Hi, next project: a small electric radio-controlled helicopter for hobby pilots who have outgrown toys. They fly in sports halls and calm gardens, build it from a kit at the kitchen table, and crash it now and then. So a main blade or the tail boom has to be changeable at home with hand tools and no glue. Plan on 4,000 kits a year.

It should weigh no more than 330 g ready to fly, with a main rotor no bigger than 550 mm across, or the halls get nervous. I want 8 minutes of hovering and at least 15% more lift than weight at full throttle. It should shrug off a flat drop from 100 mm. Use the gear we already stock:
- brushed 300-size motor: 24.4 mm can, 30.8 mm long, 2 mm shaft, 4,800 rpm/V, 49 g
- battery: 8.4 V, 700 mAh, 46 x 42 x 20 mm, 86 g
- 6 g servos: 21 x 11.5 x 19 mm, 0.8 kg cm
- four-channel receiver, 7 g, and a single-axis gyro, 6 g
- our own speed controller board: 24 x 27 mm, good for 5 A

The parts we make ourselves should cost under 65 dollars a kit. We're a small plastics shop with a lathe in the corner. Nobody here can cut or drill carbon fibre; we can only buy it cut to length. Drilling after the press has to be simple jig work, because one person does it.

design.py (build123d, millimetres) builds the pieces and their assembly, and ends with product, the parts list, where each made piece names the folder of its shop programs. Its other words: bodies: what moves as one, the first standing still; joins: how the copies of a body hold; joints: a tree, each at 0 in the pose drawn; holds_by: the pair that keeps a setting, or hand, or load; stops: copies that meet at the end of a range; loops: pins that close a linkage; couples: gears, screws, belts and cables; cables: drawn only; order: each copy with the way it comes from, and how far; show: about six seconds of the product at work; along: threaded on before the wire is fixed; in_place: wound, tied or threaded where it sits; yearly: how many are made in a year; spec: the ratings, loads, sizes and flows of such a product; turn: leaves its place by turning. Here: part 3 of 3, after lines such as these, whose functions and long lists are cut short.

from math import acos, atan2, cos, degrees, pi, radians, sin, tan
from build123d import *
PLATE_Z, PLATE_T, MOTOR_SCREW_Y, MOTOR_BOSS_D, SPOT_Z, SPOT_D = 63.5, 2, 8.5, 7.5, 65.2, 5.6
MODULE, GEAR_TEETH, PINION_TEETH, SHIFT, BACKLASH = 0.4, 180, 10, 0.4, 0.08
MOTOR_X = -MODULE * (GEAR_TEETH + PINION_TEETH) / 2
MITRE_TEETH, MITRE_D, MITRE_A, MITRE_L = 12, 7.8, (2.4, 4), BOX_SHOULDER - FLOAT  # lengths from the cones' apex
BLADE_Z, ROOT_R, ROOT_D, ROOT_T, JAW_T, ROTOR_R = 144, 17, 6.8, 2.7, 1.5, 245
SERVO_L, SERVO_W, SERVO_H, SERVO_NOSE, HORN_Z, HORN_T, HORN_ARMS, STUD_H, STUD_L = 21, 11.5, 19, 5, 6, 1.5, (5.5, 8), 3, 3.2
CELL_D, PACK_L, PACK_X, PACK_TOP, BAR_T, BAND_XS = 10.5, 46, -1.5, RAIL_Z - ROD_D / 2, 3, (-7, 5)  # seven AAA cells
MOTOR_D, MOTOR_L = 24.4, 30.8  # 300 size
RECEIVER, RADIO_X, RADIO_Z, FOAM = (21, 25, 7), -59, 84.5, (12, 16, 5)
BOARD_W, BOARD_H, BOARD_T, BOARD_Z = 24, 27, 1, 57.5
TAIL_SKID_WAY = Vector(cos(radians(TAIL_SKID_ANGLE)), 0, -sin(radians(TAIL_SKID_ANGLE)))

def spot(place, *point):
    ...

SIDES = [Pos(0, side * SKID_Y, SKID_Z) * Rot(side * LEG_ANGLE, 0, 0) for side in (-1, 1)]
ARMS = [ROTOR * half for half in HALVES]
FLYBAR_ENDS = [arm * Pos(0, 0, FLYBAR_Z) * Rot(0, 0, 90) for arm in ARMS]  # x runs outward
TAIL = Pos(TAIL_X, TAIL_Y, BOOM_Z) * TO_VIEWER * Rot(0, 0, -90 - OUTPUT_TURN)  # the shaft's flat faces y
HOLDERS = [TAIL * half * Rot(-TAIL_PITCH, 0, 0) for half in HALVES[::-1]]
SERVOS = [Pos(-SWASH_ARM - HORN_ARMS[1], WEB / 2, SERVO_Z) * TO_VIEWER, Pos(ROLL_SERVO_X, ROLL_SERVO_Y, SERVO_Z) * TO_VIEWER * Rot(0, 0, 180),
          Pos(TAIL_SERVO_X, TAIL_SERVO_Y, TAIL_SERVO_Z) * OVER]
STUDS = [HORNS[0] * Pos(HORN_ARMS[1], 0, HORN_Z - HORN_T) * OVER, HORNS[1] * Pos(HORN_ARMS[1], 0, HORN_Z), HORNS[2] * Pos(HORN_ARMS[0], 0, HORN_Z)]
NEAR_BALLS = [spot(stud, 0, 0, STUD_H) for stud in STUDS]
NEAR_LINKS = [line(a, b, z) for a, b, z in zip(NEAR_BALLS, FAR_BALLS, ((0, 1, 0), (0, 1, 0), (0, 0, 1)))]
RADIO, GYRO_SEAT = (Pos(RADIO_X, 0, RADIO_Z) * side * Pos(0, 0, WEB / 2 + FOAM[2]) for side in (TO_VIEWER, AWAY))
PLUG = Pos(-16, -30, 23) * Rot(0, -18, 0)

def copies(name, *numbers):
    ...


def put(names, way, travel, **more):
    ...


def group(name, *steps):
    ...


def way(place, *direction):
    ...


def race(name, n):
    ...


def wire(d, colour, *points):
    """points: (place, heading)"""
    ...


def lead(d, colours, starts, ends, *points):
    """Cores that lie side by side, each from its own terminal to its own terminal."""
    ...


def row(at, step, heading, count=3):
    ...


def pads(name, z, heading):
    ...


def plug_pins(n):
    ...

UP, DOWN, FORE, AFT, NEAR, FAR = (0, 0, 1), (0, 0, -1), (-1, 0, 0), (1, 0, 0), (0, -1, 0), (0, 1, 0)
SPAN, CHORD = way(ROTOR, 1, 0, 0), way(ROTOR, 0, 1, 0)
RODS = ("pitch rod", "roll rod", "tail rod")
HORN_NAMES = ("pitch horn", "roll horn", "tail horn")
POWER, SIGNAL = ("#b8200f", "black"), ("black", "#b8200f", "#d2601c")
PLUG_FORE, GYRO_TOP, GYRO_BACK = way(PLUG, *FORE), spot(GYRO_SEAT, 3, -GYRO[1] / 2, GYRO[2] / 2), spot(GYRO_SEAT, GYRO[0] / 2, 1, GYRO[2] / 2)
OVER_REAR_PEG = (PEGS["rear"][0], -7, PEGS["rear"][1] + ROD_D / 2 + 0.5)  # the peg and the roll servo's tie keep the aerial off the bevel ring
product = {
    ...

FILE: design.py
    "cables": [
        *lead(1.7, POWER, row((PACK_X - PACK_L / 2, -14, 44), (0, 2, 0), (-1, -1, 0), 2), row(spot(PLUG, 11, 0, 0), (0, 0, -2), PLUG_FORE, 2),
              ((-17, -24, 44), AFT), ((2, -28, 37), DOWN)),
        *lead(1.7, POWER, row(spot(PLUG, -9, 0, 0), (0, 2, 0), PLUG_FORE, 2), pads("J1", 0, FORE), ((-40, -26, 27), (-0.3, 0.3, 1)), ((-46, -15, 44), (-0.4, 0.5, 1))),
        *[wire(1.5, colour, pad, ((-51, side * 3 + 7, 36), DOWN), ((MOTOR_X, side * 9, PLATE_Z - MOTOR_L - 3.4), (1, 0, 0.3)))
          for colour, pad, side in zip(POWER, pads("J2", 0, AFT), (1, -1))],
        *lead(1, SIGNAL, pads("J3", BOARD_T, FORE), plug_pins(0), ((-57, -15, 65), (0.5, -1, 0.5)), ((-46, -18, 78), (1, 0, 1)), ((-32, -17, 85), (1, 0.5, 0))),
        *lead(1, SIGNAL, row(GYRO_TOP, FAR, UP), plug_pins(1), ((-51, 5, 107), (1, -1, 0.7)), ((-33, -10, 111), (1, -0.3, -0.3)), ((-24, -14, 96), DOWN)),
        *lead(1, SIGNAL, row(spot(SERVOS[1], SERVO_NOSE, 0, 3 - SERVO_H), UP, FORE), plug_pins(2), ((-8, 9, 94), (-1, 0, 0.6)), ((-21, 5, 105), (-0.6, -0.3, 1)),
              ((-26, -3, 114), NEAR), ((-27, -10, 99), DOWN)),
        *lead(1, SIGNAL, row(spot(SERVOS[0], SERVO_NOSE - SERVO_L, 0, 3 - SERVO_H), UP, FORE), plug_pins(3), ((-46, 12, 99), UP), ((-40, 0, 108), NEAR),
              ((-31, -8, 100), DOWN)),
        *lead(1, SIGNAL, row(spot(SERVOS[2], SERVO_NOSE, 0, 3 - SERVO_H), FAR, AFT), row(GYRO_BACK, FAR, FORE), ((59, -1, 97), (-0.3, 1, 0.3)),
              ((43, 5, 101), FORE), ((30, 13, 90), (-1, 0.3, -0.7)), ((10, 13, 84), FORE), ((-27, 12, 84), FORE)),
        wire(1, "white", (spot(RADIO, 8, -RECEIVER[1] / 2, 3), (0.3, 0, -1)), ((-42, -8, 77), AFT), (OVER_REAR_PEG, AFT), ((20, -7, 82), AFT), ((31, -18, 91), (1, -0.3, 0.3)),
             ((58, -18, 90), AFT), ((66, -8, 88), (1, 1, -0.3)), ((80, 3, 85), AFT), ((110, 5.5, 80), AFT), ((205, 5.5, 78), AFT), ((240, 0, 74), AFT), ((268, -2, 72), AFT), ((283, -3, 71), (1, 0, -0.5)), ((312, -2, 47), TAIL_SKID_WAY),
             ((343, 0, 15), AFT), ((354, 0, 29), UP), ((351, 0, 39), (-0.5, 0, 1))),  # aerial
    ],
    "order": [
        {"put": ["Chassis-1"]}, put(race("Mast", 1), DOWN, 20), put("Guide bar-1", UP, 12),
        put(["Front peg-1", "Rear peg-1"], NEAR, 40),

        group("shaft", {"put": ["Drive shaft-1"]}, group("middle race", {"put": race("Tail", 1)}, put("Boom bush-1", AFT, 6)), put("@middle race", AFT, 150)),
        group("gearbox", {"put": ["Gearbox-1"]}, put(race("Tail", 3), NEAR, 20)),
        group("boom", {"put": ["Boom-1"]}, put("@shaft", AFT, 290), put(race("Drive", 2), AFT, 12), put("@gearbox", AFT, 22), put("Clamp screw-3", DOWN, 10),
              {"put": ["Mitre gear-1"], "path": [[MITRE_L - MITRE_A[0] + 0.2, 0, 0], [0, -25, 0]]},
              put("Skid clip-1", FORE, 280), put("Clamp screw-4", DOWN, 10), put("Tail skid-1", TAIL_SKID_WAY, 12),
              put("Rod guide-1", FORE, 195), put(race("Drive", 1), FORE, 12)),
        # The drive shaft is backed through the open gearbox while the front pinion is pushed on
        {"put": ["Front pinion-1"], "path": [[-1.5, 0, 0], [0, 0, -20]]}, put("@boom", AFT, 50), put(copies("Clamp screw", 1, 2), UP, 10),
        group("output", {"put": ["Tail shaft-1"]}, put("Mitre gear-2", FAR, 16), put("Spacer-1", FAR, 12)), put("@output", NEAR, 30),
        # The mitre gears' teeth are packed with PTFE grease for plastics before the cap shuts the gearbox
        group("cap", {"put": ["Gearbox cap-1"]}, put(race("Tail", 2), FAR, 8)), put("@cap", NEAR, 30), put(copies("Cap screw", 1, 2), NEAR, 8),
        # With the chassis upside down, a tube through the open tower backs the lower race while the shaft goes in; the upper race follows
        put("Shim-2", DOWN, 10), {"put": ["Main gear-1"], "path": [[0, 0, -1.5], [0, -60, 0]]}, put("Main shaft-1", DOWN, 80),
        put(race("Mast", 2), UP, 40), put("Spring pin-1", SPAN, 8), put("Shim-1", UP, 40), put("Shaft collar-1", UP, 40),
        group("motor", {"put": ["Motor-1", "Motor shaft-1"]}, put("Motor pinion-1", UP, 8)), put("@motor", DOWN, 20),
        put(copies("Motor washer", 1, 2), UP, 2), put(copies("Motor screw", 1, 2), UP, 8),
        group("slider", {"put": ["Pitch ring-1"]}, put(race("Slider", 1), NEAR, 5), put("Pitch yoke-1", NEAR, 6)), put("@slider", NEAR, 20),
        group("tail hub", {"put": ["Tail hub-1"]}, put("Hub screw-1", way(TAIL, *FAR), 4)), put("@tail hub", NEAR, 8),  # tightened with the yoke drawn back
        *[step for n, place in enumerate(HOLDERS, 1) for step in (
            put(f"Blade holder-{n}", way(place, *AFT), 8), put(f"Holder bush-{n}", way(place, *AFT), 12), put(f"Holder screw-{n}", way(place, *AFT), 14),
            put(f"Tail blade-{n}", way(place, *AFT), 10), put(f"Tail blade screw-{n}", way(place, *UP), 8), put(f"Tail blade nut-{n}", way(place, *DOWN), 4))],
        put("Tail rod-1", way(NEAR_LINKS[2], *AFT), 130), put("Rod sleeve-1", way(NEAR_LINKS[2], *FORE), 24),
        put("Ball link-3", way(NEAR_LINKS[2], *FORE), 8), put("Ball link-6", way(NEAR_LINKS[2], *AFT), 8),
        # The tail rod is sprung aside for the bellcrank and the servo, and its links are then snapped on their balls
        put("Bellcrank-1", DOWN, 4), put("Crank bush-1", DOWN, 6), put("Bellcrank screw-1", DOWN, 12),
        *[step for n, place in enumerate(SIDES, 1) for step in (
            group(f"side {n}", {"put": [f"Rail-{n}"]}, put(f"Rail fitting-{2 * n - 1}", FORE, 8), put(f"Rail fitting-{2 * n}", AFT, 8),
                  put(copies("Leg", 2 * n - 1, 2 * n), way(place, *DOWN), 30), put(f"Skid-{n}", way(place, *DOWN), 8)),
            put(f"@side {n}", way(place, *DOWN), 14))],
        *[step for n, stud in enumerate(STUDS, 1) for step in (
            group(f"servo {n}", {"put": [f"Servo horn-{n}"]}, put(f"Ball stud-{n}", way(stud, *UP), 4), put(f"Stud nut-{n}", way(stud, *DOWN), 2),
                  put(f"Servo-{n}", way(SERVOS[n - 1], *DOWN), 10)),
            put(f"@servo {n}", UP if n == 1 else NEAR, 30))],
        {"put": ["Roll servo tie-1"], "in_place": "tied"}, {"put": ["Tail servo tie-1"], "in_place": "tied"},
        group("swashplate", {"put": ["Swash lower-1"]}, put(race("Swash", 1), UP, 5), put("Swash upper-1", UP, 6), put("Swash ball-1", UP, 8),
              put("Ball keeper-1", UP, 3), put("Guide bead-1", FAR, 6), put("Guide bead-2", -CHORD, 6)),
        put("@swashplate", UP, 30),
        *[group(RODS[n - 1], {"put": [f"Cyclic rod-{n}"]}, put(f"Ball link-{n}", way(NEAR_LINKS[n - 1], *FORE), 8),
                put(f"Ball link-{n + 3}", way(NEAR_LINKS[n - 1], *AFT), 8)) for n in (1, 2)],
        {"put": ["@pitch rod"], "turn": {"at": NEAR_BALLS[0], "axis": NEAR, "angle": 8}, "path": [[0, 2.6, 0], [0, 0, 40]]}, put("@roll rod", NEAR, 8),
        group("hub", {"put": ["Hub-1"]}, put("Drive pin-1", DOWN, 8), *[put(race("Rock", n), way(arm, *AFT), 4) for n, arm in enumerate(ARMS, 1)]),
        put("@hub", UP, 25), put("Spring pin-2", SPAN, 8), put("Head-1", UP, 12), put(copies("Pivot shim", 1, 2), DOWN, 6), put("Pivot pin-1", SPAN, 36),
        group("lever", {"put": ["Flybar lever-1"]}, put(copies("Lever insert", 1, 2), UP, 4)), put("@lever", UP, 8), put("Flybar-1", CHORD, 120),
        *[put(f"{name}-{n}", way(end, *AFT), travel) for n, end in enumerate(FLYBAR_ENDS, 1)
          for name, travel in (("Flybar collar", 85), ("Flybar weight", 22), ("Paddle", 15))],
        put(copies("Set screw", 1, 2, 3, 4) + copies("Lever screw", 1, 2), UP, 5),
        *[step for n, arm in enumerate(ARMS, 1) for step in (put(f"Ring link-{n}", way(arm, *AFT), 14), put(f"Main blade-{n}", way(arm, *AFT), 10))],
        put(copies("Blade screw", 1, 2), UP, 12), put(copies("Blade nut", 1, 2), DOWN, 5),
        put("Controller-1", FORE, 10), put("Foam pad-1", NEAR, 10), put(["Receiver-1", "Crystal-1", "Capacitor-1"], NEAR, 10),
        put("Foam pad-2", FAR, 10), put("Gyro-1", FAR, 12), *[put(plug, AFT, 7) for plug in copies("Servo plug", 1, 2, 3, 4)],
        group("battery bar", {"put": ["Battery bar-1"]}, put("Warning plate-1", UP, 10)), put("@battery bar", DOWN, 10), put("Battery-1", DOWN, 10), {"put": copies("Rubber band", 1, 2), "in_place": "tied"},
        put("Controller plug-1", NEAR, 10), put("Battery plug-1", way(PLUG, *AFT), 6),
        put(copies("Peg stop", 1, 3), NEAR, 8), put(copies("Peg stop", 2, 4), FAR, 8),
        put("Canopy left-1", NEAR, 30), put("Canopy right-1", FAR, 30),  # glued together first, then sprung over the pegs
    ],
    "show": [{"move": {**dict(zip(HORN_NAMES, horns)), "rock": rock, "motor": turns * 360 * GEAR_TEETH / PINION_TEETH}, "seconds": seconds, "steady": True}
             for horns, rock, turns, seconds in (((14, 0, 24), 0, 0, 0.6), ((-14, 0, -24), 9, 0, 0.9), ((0, 14, 0), -9, 0, 0.7), ((0, 0, 0), 0, 0.25, 0.8),
                                                 ((0, 0, 0), 0, 3, 3))],
    "spec": {"size": [None, None, 157], "grams": 289, "volts": 8.4, "watts": 35, "run_hours": 0.1,
             "work": [{"drive": "tail horn", "by": "motor", "out": "slider", "travel": 4, "newtons": 6, "rated": 78}],  # the tail blades at full throttle
             "loads": [{"joint": "rotor", "newton_metres": 0.11}, {"on": "Hub-1", "newtons": 5, "way": UP, "at": [0, 0, BLADE_Z]}]},
}
